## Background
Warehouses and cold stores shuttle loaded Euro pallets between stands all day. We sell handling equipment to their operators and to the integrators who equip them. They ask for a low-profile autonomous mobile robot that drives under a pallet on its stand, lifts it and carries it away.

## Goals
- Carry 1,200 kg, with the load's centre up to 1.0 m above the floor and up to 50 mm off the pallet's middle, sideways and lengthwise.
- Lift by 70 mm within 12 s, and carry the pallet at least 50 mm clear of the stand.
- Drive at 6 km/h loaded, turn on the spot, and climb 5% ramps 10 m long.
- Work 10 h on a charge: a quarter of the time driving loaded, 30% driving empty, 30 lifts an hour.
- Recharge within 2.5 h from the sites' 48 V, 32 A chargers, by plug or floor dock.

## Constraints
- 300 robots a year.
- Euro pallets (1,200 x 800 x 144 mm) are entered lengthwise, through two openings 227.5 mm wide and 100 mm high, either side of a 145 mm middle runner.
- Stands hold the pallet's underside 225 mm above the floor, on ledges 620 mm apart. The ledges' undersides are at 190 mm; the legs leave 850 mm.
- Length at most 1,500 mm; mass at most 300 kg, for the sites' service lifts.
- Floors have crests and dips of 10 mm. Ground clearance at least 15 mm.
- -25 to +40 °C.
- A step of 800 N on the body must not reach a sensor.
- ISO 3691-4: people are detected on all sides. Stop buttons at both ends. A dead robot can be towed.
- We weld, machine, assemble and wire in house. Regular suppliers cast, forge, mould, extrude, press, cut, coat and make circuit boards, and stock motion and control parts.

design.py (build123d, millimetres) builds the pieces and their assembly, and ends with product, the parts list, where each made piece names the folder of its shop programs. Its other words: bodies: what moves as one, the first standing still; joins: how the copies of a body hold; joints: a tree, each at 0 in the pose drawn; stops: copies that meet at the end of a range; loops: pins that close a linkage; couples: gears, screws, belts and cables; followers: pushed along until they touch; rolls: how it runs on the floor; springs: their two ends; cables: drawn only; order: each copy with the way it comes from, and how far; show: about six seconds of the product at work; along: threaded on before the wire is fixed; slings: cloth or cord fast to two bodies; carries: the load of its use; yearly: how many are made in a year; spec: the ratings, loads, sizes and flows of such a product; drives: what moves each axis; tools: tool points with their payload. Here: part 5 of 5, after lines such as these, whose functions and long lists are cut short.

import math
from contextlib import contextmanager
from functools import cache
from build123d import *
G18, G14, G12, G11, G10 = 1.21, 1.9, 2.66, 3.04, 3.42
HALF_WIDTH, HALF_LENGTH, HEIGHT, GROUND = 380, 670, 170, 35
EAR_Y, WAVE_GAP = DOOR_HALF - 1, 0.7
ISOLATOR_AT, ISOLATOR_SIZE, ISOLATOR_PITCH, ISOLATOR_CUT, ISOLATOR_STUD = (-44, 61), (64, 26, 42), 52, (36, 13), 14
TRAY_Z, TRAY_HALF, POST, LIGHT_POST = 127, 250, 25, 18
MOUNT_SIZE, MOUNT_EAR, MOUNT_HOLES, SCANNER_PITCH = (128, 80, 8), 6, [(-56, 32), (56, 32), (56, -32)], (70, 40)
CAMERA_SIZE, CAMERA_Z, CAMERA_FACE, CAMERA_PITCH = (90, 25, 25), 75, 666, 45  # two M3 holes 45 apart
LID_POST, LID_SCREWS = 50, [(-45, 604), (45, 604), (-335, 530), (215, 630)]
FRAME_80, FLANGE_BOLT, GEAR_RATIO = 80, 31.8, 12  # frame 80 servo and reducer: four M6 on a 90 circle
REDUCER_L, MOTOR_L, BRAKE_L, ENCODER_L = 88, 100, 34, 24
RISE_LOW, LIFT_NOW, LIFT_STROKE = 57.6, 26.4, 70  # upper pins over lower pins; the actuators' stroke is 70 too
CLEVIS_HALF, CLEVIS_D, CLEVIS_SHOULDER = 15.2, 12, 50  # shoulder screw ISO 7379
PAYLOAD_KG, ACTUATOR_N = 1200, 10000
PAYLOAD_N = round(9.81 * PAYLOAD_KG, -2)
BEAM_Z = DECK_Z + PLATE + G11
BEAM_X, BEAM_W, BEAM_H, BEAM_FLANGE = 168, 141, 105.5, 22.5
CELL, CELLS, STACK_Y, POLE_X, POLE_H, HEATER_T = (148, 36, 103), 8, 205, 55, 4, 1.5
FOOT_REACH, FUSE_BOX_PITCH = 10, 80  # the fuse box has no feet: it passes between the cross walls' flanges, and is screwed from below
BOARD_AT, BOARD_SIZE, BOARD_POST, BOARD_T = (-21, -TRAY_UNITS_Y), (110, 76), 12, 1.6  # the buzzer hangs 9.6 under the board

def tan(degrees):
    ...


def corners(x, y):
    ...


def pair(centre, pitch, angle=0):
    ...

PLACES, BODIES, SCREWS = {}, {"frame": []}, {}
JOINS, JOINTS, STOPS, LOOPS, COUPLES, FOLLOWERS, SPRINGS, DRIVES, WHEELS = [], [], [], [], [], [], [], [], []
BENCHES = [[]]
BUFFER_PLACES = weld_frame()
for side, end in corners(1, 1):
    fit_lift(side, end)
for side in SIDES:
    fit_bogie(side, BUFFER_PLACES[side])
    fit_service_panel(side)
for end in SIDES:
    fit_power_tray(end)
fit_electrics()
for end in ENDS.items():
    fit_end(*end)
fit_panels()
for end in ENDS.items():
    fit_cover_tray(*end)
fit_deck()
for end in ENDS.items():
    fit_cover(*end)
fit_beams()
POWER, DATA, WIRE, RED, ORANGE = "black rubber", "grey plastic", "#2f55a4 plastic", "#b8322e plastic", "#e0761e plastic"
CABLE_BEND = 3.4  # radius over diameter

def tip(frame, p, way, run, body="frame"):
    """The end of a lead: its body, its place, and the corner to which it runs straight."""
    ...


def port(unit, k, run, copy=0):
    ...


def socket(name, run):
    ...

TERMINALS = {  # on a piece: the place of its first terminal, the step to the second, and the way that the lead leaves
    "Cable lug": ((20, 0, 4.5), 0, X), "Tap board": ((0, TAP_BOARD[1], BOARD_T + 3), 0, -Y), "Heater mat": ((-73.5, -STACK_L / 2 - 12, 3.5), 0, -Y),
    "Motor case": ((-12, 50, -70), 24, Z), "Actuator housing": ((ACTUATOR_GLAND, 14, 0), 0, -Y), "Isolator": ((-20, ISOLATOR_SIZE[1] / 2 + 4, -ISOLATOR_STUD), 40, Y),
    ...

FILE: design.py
def terminal(copy, k, run):
    piece, number = copy.rsplit("-", 1)
    (x, y, z), pitch, way = TERMINALS[piece]
    body = next(name for name, members in BODIES.items() if copy in members)
    x, y = (x, y + k * pitch) if piece == "Scanner base" else (x + k * pitch, y)
    return tip(PLACES[piece][int(number) - 1], (x, y, z), way, run, body)


def lead(d, finish, start, *rest):
    """A cable from one end to the other, round its corners; up to its first bend it moves with the start's body."""
    *between, end = rest
    path = [start[1], start[2], *map(Vector, between), end[2], end[1]]
    path = [p for p, before in zip(path, [None, *path]) if before is None or (p - before).length > 1]
    ways = [(b - a).normalized() for a, b in zip(path, path[1:])]
    marks = [(path[0], ways[0])]
    for corner, before, after in zip(path[1:], ways, ways[1:]):
        reach = max(CABLE_BEND * d * tan(before.get_angle(after) / 2), 2)
        marks += [(corner - before * reach, before), (corner + after * reach, after)]
    marks.append((path[-1], ways[-1]))
    kept = [m for m, after in zip(marks, [*marks[1:], None]) if m is marks[0] or after is None or min((m[0] - after[0]).length, (m[0] - path[0]).length) > 1.5]
    through = [[start[0] if k < 3 else "frame", [round(v, 2) for v in p], [round(v, 4) for v in way]] for k, (p, way) in enumerate(kept)]
    return {"d": d, "finish": finish, "through": through}


# Rails
#   51.2 V, 150 A (250 A for 10 s; all six motors at their peak take 198): 16 cells in two modules, on 25 mm2 cable. Plus goes through
#     the main fuse and the isolator behind the left door to the fuse box's live bus, and through two contactors to its switched
#     bus; minus through the battery manager, which the power rocker wakes. The shrouded charge socket feeds the live bus,
#     32 A; so do the bare dock contacts, through a diode that keeps them dead away from the dock. Each module has a 250 A fuse
#     in its last cell joint, which guards the link between them and the leads to the main fuse and the battery manager.
#   24 V, 6 A: the converter on the live bus, to the distribution board, whose self-resetting fuses feed computer, router, safety controller and lights.
#   24 V, 2 A: the brake release unit's own battery, which the traction drives' leads keep charged.
#   5 V, 0.9 A a port: the computer's USB sockets, one for each camera and each range sensor.
# Drivers and inputs
#   Wheel motors (25 A, 75 A peak) and their 24 V brakes: a traction drive each, by the orange lead; encoders by the grey one.
#     What a full or cold battery can't take in braking goes to the drives' choppers.
#   Lift actuators (6 A, 12 A peak), with brake, encoder and limit switches: their own drivers, on the switched bus and CAN.
#   Stop buttons (two channels, chained at each end), scanners, the brake release key, and both wheel encoders, which each drive
#     hands on in its blue lead: the safety controller. It chooses the scanners' fields by speed and direction, and on a stop
#     has the drives ramp down, then takes their torque off and opens both contactors. Scanners send their scans to the router.
#   Towing: the key also turns the brake release unit on, which feeds the brakes' terminals on both drives with the bus dead.
#   Four lights and the buzzer: a switch each on the distribution board, from the computer.
#   Heater mats, thermistors, and a tap at every cell joint, each behind a 1 A fuse at its busbar: the battery manager.
# Long leads are tied to the lane walls, clear of the modules, and every lead keeps 2 off the cut edges of sheet metal. Those that leave a power tray or a motor have a loop, to lower it on.
# Each line below is one sheathed cable with all its cores, drawn without its plugs and ties
CABLES = [
    # Battery
    lead(9, RED, terminal("Cable lug-2", 0, 19), (-29, -480, 157), (-30, -209, 159), (-31, -48, 117), (-32, 8, 90), (20, 91, 114), (37, 183, 155), (30, 473, 156), terminal("Cable lug-4", 0, 34)),
    lead(9, RED, terminal("Cable lug-3", 0, 22), port("Main fuse", 0, 6)),
    lead(9, RED, port("Main fuse", 1, 76), (-110, 102, 124), (-232, 284, 146), terminal("Isolator-1", 0, 87)),
    lead(9, RED, terminal("Isolator-1", 1, 68), (-201, 257, 153), (-104, 120, 129), port("Contactor", 1, 81, 1)),
    lead(9, RED, port("Contactor", 0, 32, 1), port("Contactor", 4, 30)),
    lead(9, RED, port("Contactor", 0, 45), port("Fuse box", 6, 43)),
    lead(6, RED, port("Contactor", 4, 41, 1), (2, 48, 154), port("Fuse box", 7, 7)),
    lead(9, POWER, terminal("Cable lug-1", 0, 15), port("Battery manager", 0, 11)),
    lead(9, POWER, port("Battery manager", 7, 25), port("Fuse box", 0, 68)),
    lead(5, DATA, terminal("Tap board-1", 0, 14), port("Battery manager", 1, 12)),
    lead(5, DATA, terminal("Tap board-2", 0, 7), (-24, 94, 104), (45, -6, 131), port("Battery manager", 6, 47)),
    lead(3, WIRE, terminal("Heater mat-1", 0, 8), (70, -159, 115), port("Battery manager", 2, 6)),
    lead(3, WIRE, terminal("Heater mat-2", 0, 4), (-36, 55, 126), (19, -41, 162), port("Battery manager", 4, 21)),
    lead(4, DATA, port("Battery manager", 3, 20), socket("battery", 54)),
    # Charging
    lead(6, RED, terminal("Dock contact-1", 0, 28), port("Charge diode", 1, 6)),
    lead(6, RED, port("Charge diode", 0, 175), (-75, 544, 74), (-60, 525, 83), (-82, 503, 119), (-80, 206, 145), (-66, 157, 135), (-57, 93, 104), port("Fuse box", 5, 24)),
    lead(6, POWER, terminal("Dock contact-2", 0, 22), (71, 611, 74), (82, 519, 67), (82, 206, 110), (57, 97, 116), port("Fuse box", 4, 21)),
    lead(8, POWER, terminal("Charge socket-1", 0, 33), (-65, 595, 66), (-83, 518, 69), (-83, 202, 112), (-22, 113, 134), port("Fuse box", 3, 25)),
    # Wheel drives
    lead(9, POWER, port("Fuse box", 13, 18), (-86, -112, 118), port("Traction drive", 1, 8)),
    lead(9, POWER, port("Fuse box", 12, 18), (86, -113, 117), port("Traction drive", 3, 8, 1)),
    lead(10, ORANGE, terminal("Motor case-1", 0, 2), (-222, 19, 132), (-218, -88, 118), port("Traction drive", 3, 22)),
    lead(10, ORANGE, terminal("Motor case-2", 1, 2), (224, 18, 132), (220, -87, 119), port("Traction drive", 1, 23, 1)),
    lead(6, DATA, terminal("Motor case-1", 1, 3), (-222, 6, 139), (-226, -90, 127), port("Traction drive", 4, 9)),
    lead(6, DATA, terminal("Motor case-2", 0, 3), (217, 9, 139), (226, -89, 127), port("Traction drive", 0, 10, 1)),
    # Brake release
    lead(3, WIRE, terminal("Key switch-2", 1, 7), (96, 604, 69), (79, 561, 58), (85, 491, 66), (78, 209, 99), (82, 122, 123), port("Brake release", 0, 38)),
    lead(3, WIRE, port("Brake release", 1, 12), (224, 79, 128), port("Traction drive", 2, 44, 1)),
    lead(3, WIRE, port("Brake release", 2, 10), (149, 46, 118), (-203, -74, 124), port("Traction drive", 2, 20)),
    # Lift actuators
    lead(7, POWER, port("Fuse box", 10, 5), terminal("Actuator housing-1", 0, 69)),
    lead(7, POWER, port("Fuse box", 11, 23), terminal("Actuator housing-2", 0, 67)),
    lead(7, POWER, port("Fuse box", 8, 37), terminal("Actuator housing-3", 0, 68)),
    lead(7, POWER, port("Fuse box", 9, 6), terminal("Actuator housing-4", 0, 69)),
    # 24 V and CAN
    lead(5, POWER, port("Fuse box", 2, 14), (-12, 1, 125), (-79, 115, 147), (-84, 510, 97), (-66, 550, 53), port("Converter", 0, 31)),
    lead(5, POWER, port("Converter", 1, 32), (-71, 568, 52), (-83, 515, 62), (-81, 154, 112), (-39, 20, 135), socket("converter", 89)),
    lead(5, POWER, socket("computer", 30), (10, -190, 70), (84, -184, 55), (82, -508, 49), (63, -539, 65), port("Computer", 0, 17)),
    lead(4, POWER, socket("router", 98), (-83, -178, 109), (-81, -508, 64), (-77, -554, 54), port("Router", 8, 5)),
    lead(5, POWER, socket("safety", 99), (-11, -50, 121), (82, 133, 90), (86, 505, 59), port("Safety controller", 8, 46)),
    lead(4, DATA, socket("fuse box", 78), port("Fuse box", 1, 31)),
    # Stop circuit
    lead(4, WIRE, terminal("Stop contacts-1", 0, 6), (-226, 588, 79), (199, 588, 86), terminal("Stop contacts-2", 1, 13)),
    lead(4, WIRE, terminal("Stop contacts-2", 0, 4), (200, 547, 68), (96, 548, 70), port("Safety controller", 3, 36)),
    lead(4, WIRE, terminal("Stop contacts-4", 1, 17), (-220, -588, 85), (226, -586, 87), terminal("Stop contacts-3", 0, 7)),
    lead(4, WIRE, terminal("Stop contacts-3", 1, 51), (213, -542, 59), (81, -551, 61), (81, -460, 105), (77, -196, 103), (58, 24, 134), (80, 188, 120), (84, 497, 86), (71, 548, 60), port("Safety controller", 9, 3)),
    lead(5, WIRE, terminal("Scanner base-1", 1, 63), (106, 618, 86), port("Safety controller", 5, 24)),
    lead(5, WIRE, terminal("Scanner base-2", 1, 111), (82, -531, 55), (84, -182, 119), (76, 33, 140), (85, 503, 93), port("Safety controller", 6, 53)),
    lead(3, WIRE, terminal("Key switch-2", 0, 7), (108, 610, 46), port("Safety controller", 1, 11)),
    lead(5, WIRE, port("Safety controller", 4, 31), (-8, 531, 73), (-75, 526, 102), (-81, 492, 89), (-82, 169, 126), (-53, -16, 117), (-81, -119, 128), port("Traction drive", 0, 10)),
    lead(5, WIRE, port("Safety controller", 7, 5), (63, 545, 56), (80, 504, 99), (80, 209, 134), (65, 9, 135), (79, -118, 119), port("Traction drive", 4, 6, 1)),
    lead(3, WIRE, port("Safety controller", 2, 52), (86, 473, 51), (81, 201, 61), (52, 158, 166), port("Contactor", 3, 45)),
    lead(3, WIRE, port("Contactor", 2, 10), port("Contactor", 2, 11, 1)),
    # Sensors and radio
    lead(5, DATA, port("Computer", 7, 57), (-58, -590, 68), port("Router", 1, 6)),
    lead(5, DATA, terminal("Scanner base-2", 0, 2), (-200, -622, 74), (-94, -627, 90), port("Router", 3, 13)),
    lead(5, DATA, terminal("Scanner base-1", 0, 36), (200, 542, 47), (-71, 547, 53), (-84, 507, 58), (-84, 185, 98), (-78, 35, 135), (-84, -237, 111), (-81, -543, 64), port("Router", 6, 25)),
    lead(4, DATA, terminal("Camera housing-2", 0, 62), port("Computer", 5, 11)),
    lead(4, DATA, terminal("Camera housing-1", 0, 109), (79, 528, 104), (84, 223, 138), (75, 28, 145), (86, -485, 97), (77, -542, 72), port("Computer", 1, 6)),
    lead(3, DATA, terminal("Range sensor-1", 0, 16), (69, 538, 144), (83, 478, 162), (87, 212, 125), (72, -3, 122), (83, -322, 106), (83, -494, 75), port("Computer", 8, 52)),
    lead(3, DATA, terminal("Range sensor-2", 0, 11), (-66, -530, 141), (-9, -531, 80), (69, -587, 79), port("Computer", 9, 3)),
    lead(4, DATA, terminal("Wide camera-1", 0, 5), (65, 543, 141), (78, 501, 136), (79, 184, 144), (62, -35, 140), (86, -202, 131), (86, -480, 68), (77, -546, 64), port("Computer", 3, 6)),
    lead(4, DATA, terminal("Wide camera-2", 0, 5), (76, -527, 146), (49, -515, 87), port("Computer", 6, 8)),
    lead(2.5, POWER, terminal("WiFi antenna-1", 0, 2), (-83, 485, 149), (-87, 153, 158), (-79, 86, 141), (-82, -345, 144), (-75, -540, 77), port("Router", 9, 29)),
    lead(2.5, POWER, terminal("WiFi antenna-2", 0, 4), (74, -532, 144), (4, -531, 77), port("Router", 5, 45)),
    lead(2.5, POWER, terminal("Radio antenna-1", 0, 14), (-211, 546, 60), (-70, 544, 63), (-83, 495, 53), (-83, 120, 101), (-59, -17, 140), (-80, -240, 95), (-81, -500, 43), port("Router", 7, 47)),
    lead(2.5, POWER, terminal("Radio antenna-2", 0, 19), (215, -541, 86), (-5, -585, 83), port("Router", 0, 2)),
    # Lights
    lead(3, WIRE, socket("rear left light", 91), (-13, -27, 103), (-77, 171, 151), (-82, 491, 138), (-55, 587, 145), (-87, 634, 149), terminal("Light board-1", 0, 13)),
    lead(3, WIRE, socket("rear right light", 93), (48, 50, 107), (67, 154, 153), (75, 223, 149), (80, 472, 155), (67, 535, 146), (81, 637, 149), terminal("Light board-2", 0, 14)),
    lead(3, WIRE, socket("front right light", 87), (69, -185, 121), (85, -211, 142), (74, -500, 152), (65, -538, 140), (79, -638, 131), terminal("Light board-3", 0, 13)),
    lead(3, WIRE, socket("front left light", 78), (-87, -195, 119), (-81, -510, 145), (-58, -561, 144), (-83, -635, 132), terminal("Light board-4", 0, 10)),
    # Service panels
    lead(4, WIRE, socket("panel", 99), (21, 6, 123), (107, 50, 107), (196, 63, 135), (321, 255, 163), (322, 257, 118), terminal("Push button-2", 1, 18)),
    lead(2.5, WIRE, terminal("Key switch-1", 1, 9), terminal("Rocker switch-1", 0, 9)),
    lead(2.5, WIRE, terminal("Rocker switch-1", 1, 9), terminal("Rocker switch-2", 0, 9)),
    lead(2.5, WIRE, terminal("Rocker switch-2", 1, 9), terminal("Push button-1", 0, 9)),
    lead(2.5, WIRE, terminal("Push button-1", 1, 9), terminal("Push button-2", 0, 9)),
    lead(4, DATA, terminal("Service socket-1", 0, 15), (-295, 148, 139), (-266, 144, 155), (-215, 85, 139), (-160, 61, 103), (-15, 49, 106), (61, -93, 113), (81, -187, 92), (85, -508, 54), (40, -530, 63), port("Computer", 2, 6)),
    lead(4, DATA, terminal("Service socket-2", 0, 13), (-314, 158, 102), (-276, 136, 143), (-256, 118, 154), (-201, 72, 122), (-42, 13, 123), (66, -113, 139), (85, -206, 135), (84, -478, 106), (71, -535, 74), port("Computer", 4, 24)),
    lead(4, DATA, terminal("Service socket-3", 0, 13), (-315, 144, 102), (-289, 134, 159), (-178, 59, 100), (-71, 34, 127), (-81, -92, 139), (-81, -553, 67), port("Router", 4, 17)),
]


# ======================================================================== pieces
S235, S355, ALU_SHEET, ALU_BAR, SHAFT_STEEL = "mild steel S235", "structural steel S355", "aluminium 5052-H32", "aluminium 6061-T6", "alloy steel 42CrMo4"
DARK, BLACK, GREEN, ZINC = "#34373c paint", "#202226 paint", "#4cb45a paint", "zinc steel"
MADE = {  # material and finish: pieces
    (S355, BLACK): ["Base plate", "Front sill", "Rear sill", "Left wall", "Right wall", "Cross wall", "Lane wall", "End wall", "Corner shelf", "Shelf gusset", "Lift web", "Clevis lug",
                    "Thrust block", "Pivot lug", "Band bracket", "Bay tie", "Splash wall", "Cover rib", "Corner rib", "Wing rib", "Shelf tab", "Pivot wall", "Web tie", "Rocker bridge", "Stop pad",
                    "Spring wall", "Spring bridge", "Bogie cap", "Spring seat", "Guide cheek", "Drive shelf", "Rocker", "Pivot tube", "Hinge tube", "Castor pad", "Trailing arm", "Spring cup"],
    (S235, BLACK): ["Tie plate", "Switch panel", "Socket panel", "Face plate", "Arm fork", "Arm stop", "Motor pan", "Front tray", "Rear tray", "Cell strap"],
    (S355, DARK): ["Top plate", "Beam"],
    (S235, DARK): ["Front band", "Rear band", "Left skirt", "Right skirt", "Side cover", "Door", "Beam nose", "Beam chin", "Beam web", "Beam guide", "Release plate", "Cover stay"],
    (S355, ZINC): ["Deck", "Scissor arm", "Head pad", "Cell clamp"],
    (S235, ZINC): ["Lift channel", "Lift head", "Pin keeper", "Camera bracket", "Lower side strip", "Lower end strip", "Upper side strip", "Upper end strip"],
    (SHAFT_STEEL, ZINC): ["Track", "Wear strip"],
    ("steel C45", ZINC): ["Bearing housing"],
    (SHAFT_STEEL, "blackened steel"): ["Axle", "Pivot pin", "Hinge pin", "Long pin", "Middle pin", "Short pin"],
    (ALU_SHEET, DARK): ["Beam sheet"],
    (ALU_SHEET, BLACK): ["Bay lid", "Cover tray", "Belly cover"],
    (ALU_SHEET, "aluminium"): ["Battery tray"],
    (ALU_BAR, "aluminium"): ["Wheel hub", "Deck rail", "Scanner mount", "Bellows ledge"],
    ("copper", "tin"): ["Busbar", "End bar"],
    ("acetal (POM)", "black plastic"): ["Scissor spacer", "Roller spacer", "Arm guide"],
    ("PC", "black plastic"): ["Cell liner"],
    ("foam", "grey plastic"): ["Cell pad"],
    ("PC-ABS", GREEN): ["End cover"],
    ("PC", "#e4e8ee plastic"): ["Left lens", "Right lens"],
    ("ABS", "#24272c plastic"): ["Camera bezel"],
    ("TPU", "#4f8f35 plastic"): ["Tyre"],
    ("rubber CR", "black rubber"): ["Bellows"],
    ("rubber EPDM", "black rubber"): ["Grip pad", "Pole guard", "Strap pad"],
    ("FR4", "green plastic"): ["Light board", "Distribution board", "Tap board"],
}
PITCH = {3: 0.5, 4: 0.7, 5: 0.8, 6: 1, 10: 1.5, 16: 1, 19: 1, 22: 1.5}


def threads(d, points, z0, z1, male=False):
    return [{"male": male, "d": d, "pitch": PITCH[d], "from": [x, y, z0], "to": [x, y, z1]} for x, y in points]


def bought(name, material, finish, grams, **more):
    return {"bought": name, "material": material, "finish": finish, "grams": grams, **more}


AXIS, BOLTS = [(0, 0)], corners(FLANGE_BOLT, FLANGE_BOLT)
CASTOR = "low heavy-duty swivel castor for AGVs, 65 x 40 crowned polyurethane 75 Shore D, 34 trail, sealed races, 450 kg at 4 km/h and 320 kg at 7"
MOTOR = "brushless servo motor 48 V 1000 W, frame 80, 3.2 N m at 3000 rpm, with 24 V 4 N m spring brake and safety encoder, IP65"
REDUCER = "planetary reducer 12:1, frame 80, 120 N m, keyed shaft 20"
ACTUATOR = "electric ball screw linear actuator 48 V 200 W, 10 kN (12 kN peak), 7 mm/s, stroke 70 between its own end stops, with brake, encoder, limit switches and CAN driver"
BEARING = "sealed double-row angular contact ball bearing 3007-2RS, 35 x 62 x 20"
SCANNER, CAMERA = "safety laser scanner 24 V 4 W, 275 degrees", "stereo depth camera 90 x 25 x 25, USB 3"
STOP = "emergency stop button 22 mm, 28 mm head, twist release, 2 NC"
BUSH = "mild steel strip with sintered bronze and PTFE lining"
BOUGHT = {
    "Castor plate": bought(CASTOR, "steel", ZINC, 420),
    "Castor fork": bought(CASTOR, "steel", "blackened steel", 320),
    "Castor wheel": bought(CASTOR, "polyurethane on steel", "#5a9a40 plastic", 480),
    "Motor case": bought(MOTOR, "aluminium and steel", "black paint", 2000),
    "Motor rotor": bought(MOTOR, "steel", "steel", 850),
    "Motor brake": bought(MOTOR, "steel", ZINC, 600),
    "Motor encoder": bought(MOTOR, "aluminium", "black plastic", 110),
    "Reducer case": bought(REDUCER, "steel", "aluminium", 1500, threads=threads(6, BOLTS, 0, -12) + threads(6, BOLTS, -REDUCER_L, 18 - REDUCER_L)),
    "Reducer input": bought(REDUCER, "steel", "steel", 200),
    "Reducer output": bought(REDUCER, "steel", "steel", 750),
    "Key": bought("parallel key DIN 6885 A 6 x 6 x 28", "steel C45", "steel", 7.5),
    "Bearing inner ring": bought(BEARING, "bearing steel", "steel", 90),
    "Bearing outer ring": bought(BEARING, "bearing steel", "steel", 130),
    "Shaft seal": bought("rotary shaft seal 42 x 62 x 7, type AS, low-temperature NBR", "rubber NBR", "black rubber", 19),
    "Bore circlip": bought("bore circlip DIN 472 62 x 2", "spring steel", "blackened steel", 11, flexible=True),
    "Axle circlip": bought("shaft circlip DIN 471 35 x 1.5", "spring steel", "blackened steel", 4, flexible=True),
    "Pin circlip": bought("shaft circlip DIN 471 15 x 1", "spring steel", "blackened steel", 0.7, flexible=True),
    "Shim washer": bought("shim washer DIN 988 15 x 21 x 1", "steel", "steel", 1.3),
    "Pivot bush": bought("flanged composite bush 25 x 28 x 21.5, flange 35", BUSH, "tin-plated steel", 24),
    "Arm bush": bought("flanged composite bush 15 x 17 x 9, flange 23", BUSH, "tin-plated steel", 4.8),
    "Buffer": bought("polyurethane stop buffer 20 x 8, 90 Shore A, with an M4 stud", "polyurethane rubber", "black rubber", 7, threads=threads(4, AXIS, 0, -4.5, True)),
    "Bogie spring": bought("polyurethane die spring ISO 10069-1 40 x 32, bore 13.5, 90 Shore A, 1060 N/mm, 32 mm free, 8.5 kN", "polyurethane rubber", "#b8322e rubber", 44),
    "Actuator housing": bought(ACTUATOR, "aluminium and zinc", "#2b2d31 paint", 5100),
    "Actuator rod": bought(ACTUATOR, "stainless steel", "chrome", 750),
    "Track roller": bought("yoke track roller needle bearing NATR 15, 15 x 35 x 19", "bearing steel", "steel", 100),
    "Clevis screw": bought("shoulder screw ISO 7379 12 x 50, M10, class 12.9", "alloy steel", "blackened steel", 70, threads=threads(10, AXIS, -CLEVIS_SHOULDER, -CLEVIS_SHOULDER - 16, True)),
    "Tab screw": bought("shoulder screw DIN 923 M4 x 2", "stainless steel", "steel", 1.8, threads=threads(4, AXIS, 0, -6, True)),
    "Lock nut M5": {"bought": "ISO7040 M5"},
    "Lock nut M10": {"bought": "ISO7040 M10"},
    "Clinch stud M5": {"bought": "STUD M5x12"},
    "Clinch nut M3": {"bought": "CLINCH M3"},
    "Clinch nut M4": {"bought": "CLINCH M4"},
    "Clinch nut M5": {"bought": "CLINCH M5"},
    "Standoff M3": {"bought": f"STANDOFF M3x{LIGHT_POST}"},
    "Standoff M4": {"bought": f"STANDOFF M4x{POST}"},
    "Wave washer": {"bought": "DIN137 M4"},
    "Rivet": {"bought": f"RIVET 4x{G11 + WAVE_GAP + G14:.2f}"},
    "Board pillar": bought(f"hexagon standoff M3 x {BOARD_POST}, male and female", "brass", "nickel", 2.4, threads=threads(3, AXIS, 0, -4.5, True) + threads(3, AXIS, BOARD_POST, BOARD_POST - 6.6)),
    "Lid pillar": bought("hexagon standoff M4 x 50, male and female", "steel", ZINC, 16, threads=threads(4, AXIS, 0, -4.5, True) + threads(4, AXIS, LID_POST, LID_POST - 8.8)),
    "Loom grommet": bought("rubber grommet for a 40 hole in 3.5 sheet", "rubber EPDM", "black rubber", 4),
    "Lead grommet": bought("rubber grommet for a 16 hole in 3.5 sheet", "rubber EPDM", "black rubber", 1.5),
    "Tray grommet": bought("rubber grommet for a 16 hole in 5.3 sheet", "rubber EPDM", "black rubber", 1.4),
    "Edge trim": bought("U-section edge trim for 3.5 sheet, cut from the roll", "rubber EPDM", "black rubber", 9),
    "Scanner base": bought(SCANNER, "aluminium", "#55585c paint", 560, threads=threads(5, corners(SCANNER_PITCH[0] / 2, SCANNER_PITCH[1] / 2), 0, 10)),
    "Scanner hood": bought(SCANNER, "PC", "black plastic", 110),
    "Camera housing": bought(CAMERA, "aluminium", GREEN, 66, threads=threads(3, pair((0, 0), CAMERA_PITCH), 0, 6)),
    "Camera glass": bought(CAMERA, "acrylic", "#14171c plastic", 6),
    "Wide camera": bought("wide-angle camera module 5 V, USB", "aluminium", "black plastic", 22),
    "Range sensor": bought("time-of-flight range sensor 5 V, USB", "ABS", "black plastic", 14),
    "WiFi antenna": bought("dual-band Wi-Fi antenna", "ABS", "black plastic", 12),
    "Radio antenna": bought("flat 868 MHz antenna", "ABS", "#6a6c70 plastic", 10),
    "Stop collar": bought(STOP, "PA6", "#d9d64a plastic", 12, threads=threads(22, AXIS, -0.5, -12, True)),
    "Stop head": bought(STOP, "PA6", "#b8322e plastic", 7),
    "Stop contacts": bought(STOP, "PA6", "grey plastic", 26, threads=threads(22, AXIS, 0, -11)),
    "Key switch": bought("key switch 19 mm, 24 V 3 A", "zinc", "chrome", 32, threads=threads(19, AXIS, -0.5, -12, True)),
    "Push button": bought("push button 16 mm, 24 V 2 A", "stainless steel", "steel", 14, threads=threads(16, AXIS, -0.5, -12, True)),
    "Service socket": bought("sealed data socket 19 mm (USB, Ethernet or remote control)", "PA6", "black plastic", 12, threads=threads(19, AXIS, -0.5, -12, True)),
    "Panel nut M16": bought("panel nut M16 x 1", "brass", "nickel", 2, threads=threads(16, AXIS, 0, 3)),
    "Panel nut M19": bought("panel nut M19 x 1", "brass", "nickel", 3, threads=threads(19, AXIS, 0, 3)),
    "Rocker switch": bought("snap-in rocker switch 30 x 22, 24 V 10 A", "PA6", "black plastic", 13),
    "Door magnet": bought("pot magnet 8 x 26, 12 N, with an M3 stud", "steel", "nickel", 10, threads=threads(3, AXIS, 0, -3, True)),
    "Charge socket": bought("charging socket 58 V 32 A, flange mount", "PA6", "black plastic", 30),
    "Dock contact": bought("sprung charging contact 58 V 40 A on its insulator", "PA6 and copper alloy", "black plastic", 70),
    "Cell": bought("prismatic LiFePO4 cell 3.2 V 55 Ah, 148 x 36 x 103", "aluminium", "#2f6db5 plastic", 1150, threads=threads(6, pair((0, 0), 2 * POLE_X), CELL[2] + POLE_H, CELL[2] + POLE_H - 8)),
    "Heater mat": bought("silicone heating mat 48 V 60 W with thermostat and thermal fuse", "silicone", "#c8552b plastic", 90),
    "Cable lug": bought("tube cable lug 25 mm2, M6", "copper", "tin", 10),
    "Module fuse": bought("bolt-down fuse 58 V 250 A, slotted blades for M6", "copper and PA6", "grey plastic", 12),
    "Isolator": bought("battery isolator 58 V 150 A with overload trip and lockable lever, panel mount", "PA6-GF30", "black plastic", 130, threads=threads(3, pair((0, 0), ISOLATOR_PITCH), 0, -6)),
    "Brake release": bought("brake release unit 24 V 2 A with its own battery and charger, two outputs", "aluminium", "#55585c paint", 330),
    "Computer": bought("fanless computer 24 V 25 W with inertial sensor, CAN, USB 3 and five outputs", "aluminium", "black paint", 520),
    "Router": bought("industrial router 24 V 5 W: Ethernet switch, dual-band Wi-Fi and 868 MHz radio", "aluminium", "#3b5b8c paint", 260),
    "Converter": bought("DC-DC converter 48 V to 24 V 150 W", "aluminium", "aluminium", 420),
    "Safety controller": bought("safety controller 24 V 3 W, two channels, PL e, with safe speed and direction from two encoders", "PC", "#e3c21c plastic", 240),
    "Traction drive": bought("sealed servo drive 48 V, 25 A rated, 75 A peak, IP65, with safe stop 1, safe torque off, encoder feed-through, brake output, and braking chopper and resistor", "aluminium", "#2b2d31 paint", 680),
    "Battery manager": bought("battery management and protection unit 16S LiFePO4 150 A (250 A for 10 s), with thermistors, heater outputs and CAN", "aluminium", "#b03028 paint", 190),
    "Contactor": bought("DC contactor 48 V 150 A, 24 V coil, with precharge resistor", "PA6-GF30", "black plastic", 200),
    "Charge diode": bought("ideal diode module 80 V 50 A", "aluminium", "black paint", 90),
    "Main fuse": bought("short-circuit fuse 58 V 200 A in its holder", "PA6-GF30", "black plastic", 70),
    "Fuse box": bought("sealed fuse box 58 V 150 A, with electronic fuses that reset, a live, a switched and a negative bus and a CAN hub", "PA6-GF30", "black plastic", 260, threads=threads(4, pair((0, 0), FUSE_BOX_PITCH), 0, 8)),
}

# The mean draw over a shift, estimated, at 1.5 % of rolling drag and 75 % from battery to tyre, with the heaters off:
# a quarter of the time loaded at 1.2 m/s, 30 % empty at 1.5 m/s, starts, 30 lifts an hour, and electronics, brakes and lights
MEAN_WATTS = 85 + 25 + 30 + 15 + 75

product = {
    "name": "Low-profile pallet robot",
    "yearly": 300,
    "pieces": {
        **{name: {"folder": name.lower().replace(" ", "_"), "material": material, "finish": finish} for (material, finish), names in MADE.items() for name in names},
        **BOUGHT,
        **{name: {"bought": size[3]} for name, size in SCREWS.items()},
    },
    "bodies": BODIES,
    "joins": JOINS,
    "joints": JOINTS,
    "stops": STOPS,
    "loops": LOOPS,
    "couples": COUPLES,
    "followers": FOLLOWERS,
    "springs": SPRINGS,
    "slings": [["Bellows-1", "frame", "deck"]],  # a rubber bellows: it folds, and is never taut within the stroke
    "drives": DRIVES,
    "rolls": {"along": [0, -1, 0], "wheels": WHEELS},  # it also steers, and turns on the spot, by its wheels' difference
    "cables": CABLES,
    "order": BENCHES[0],  # weldments are bored and coated between their welds and the next step
    "tools": [{"on": "Beam sheet-1", "at": [0, 0, BEAM_Z + BEAM_H], "payload_kg": PAYLOAD_KG}],
    "carries": [{"on": ["Grip pad-1", "Grip pad-2"], "newtons": PAYLOAD_N}],
    "show": [
        {"move": {"lift": -LIFT_NOW}, "seconds": 1},
        {"move": {"roll": 500}, "seconds": 1.5},
        {"move": {"lift": LIFT_STROKE - LIFT_NOW}, "seconds": 1.5},
        {"move": {"roll": 0}, "seconds": 1.5},
        {"move": {"lift": 0}, "seconds": 1},
    ],
    "spec": {
        "grams": 230000, "size": [2 * HALF_WIDTH, 2 * HALF_LENGTH, None], "volts": 48, "run_hours": 10, "watts": MEAN_WATTS,
        "hot": {"Heater mat-1": 35, "Heater mat-2": 35},
        "work": [{"drive": "rear right actuator", "by": "motor", "out": "lift", "travel": LIFT_STROKE, "newtons": PAYLOAD_N / 4, "rated": ACTUATOR_N}],
    },
}
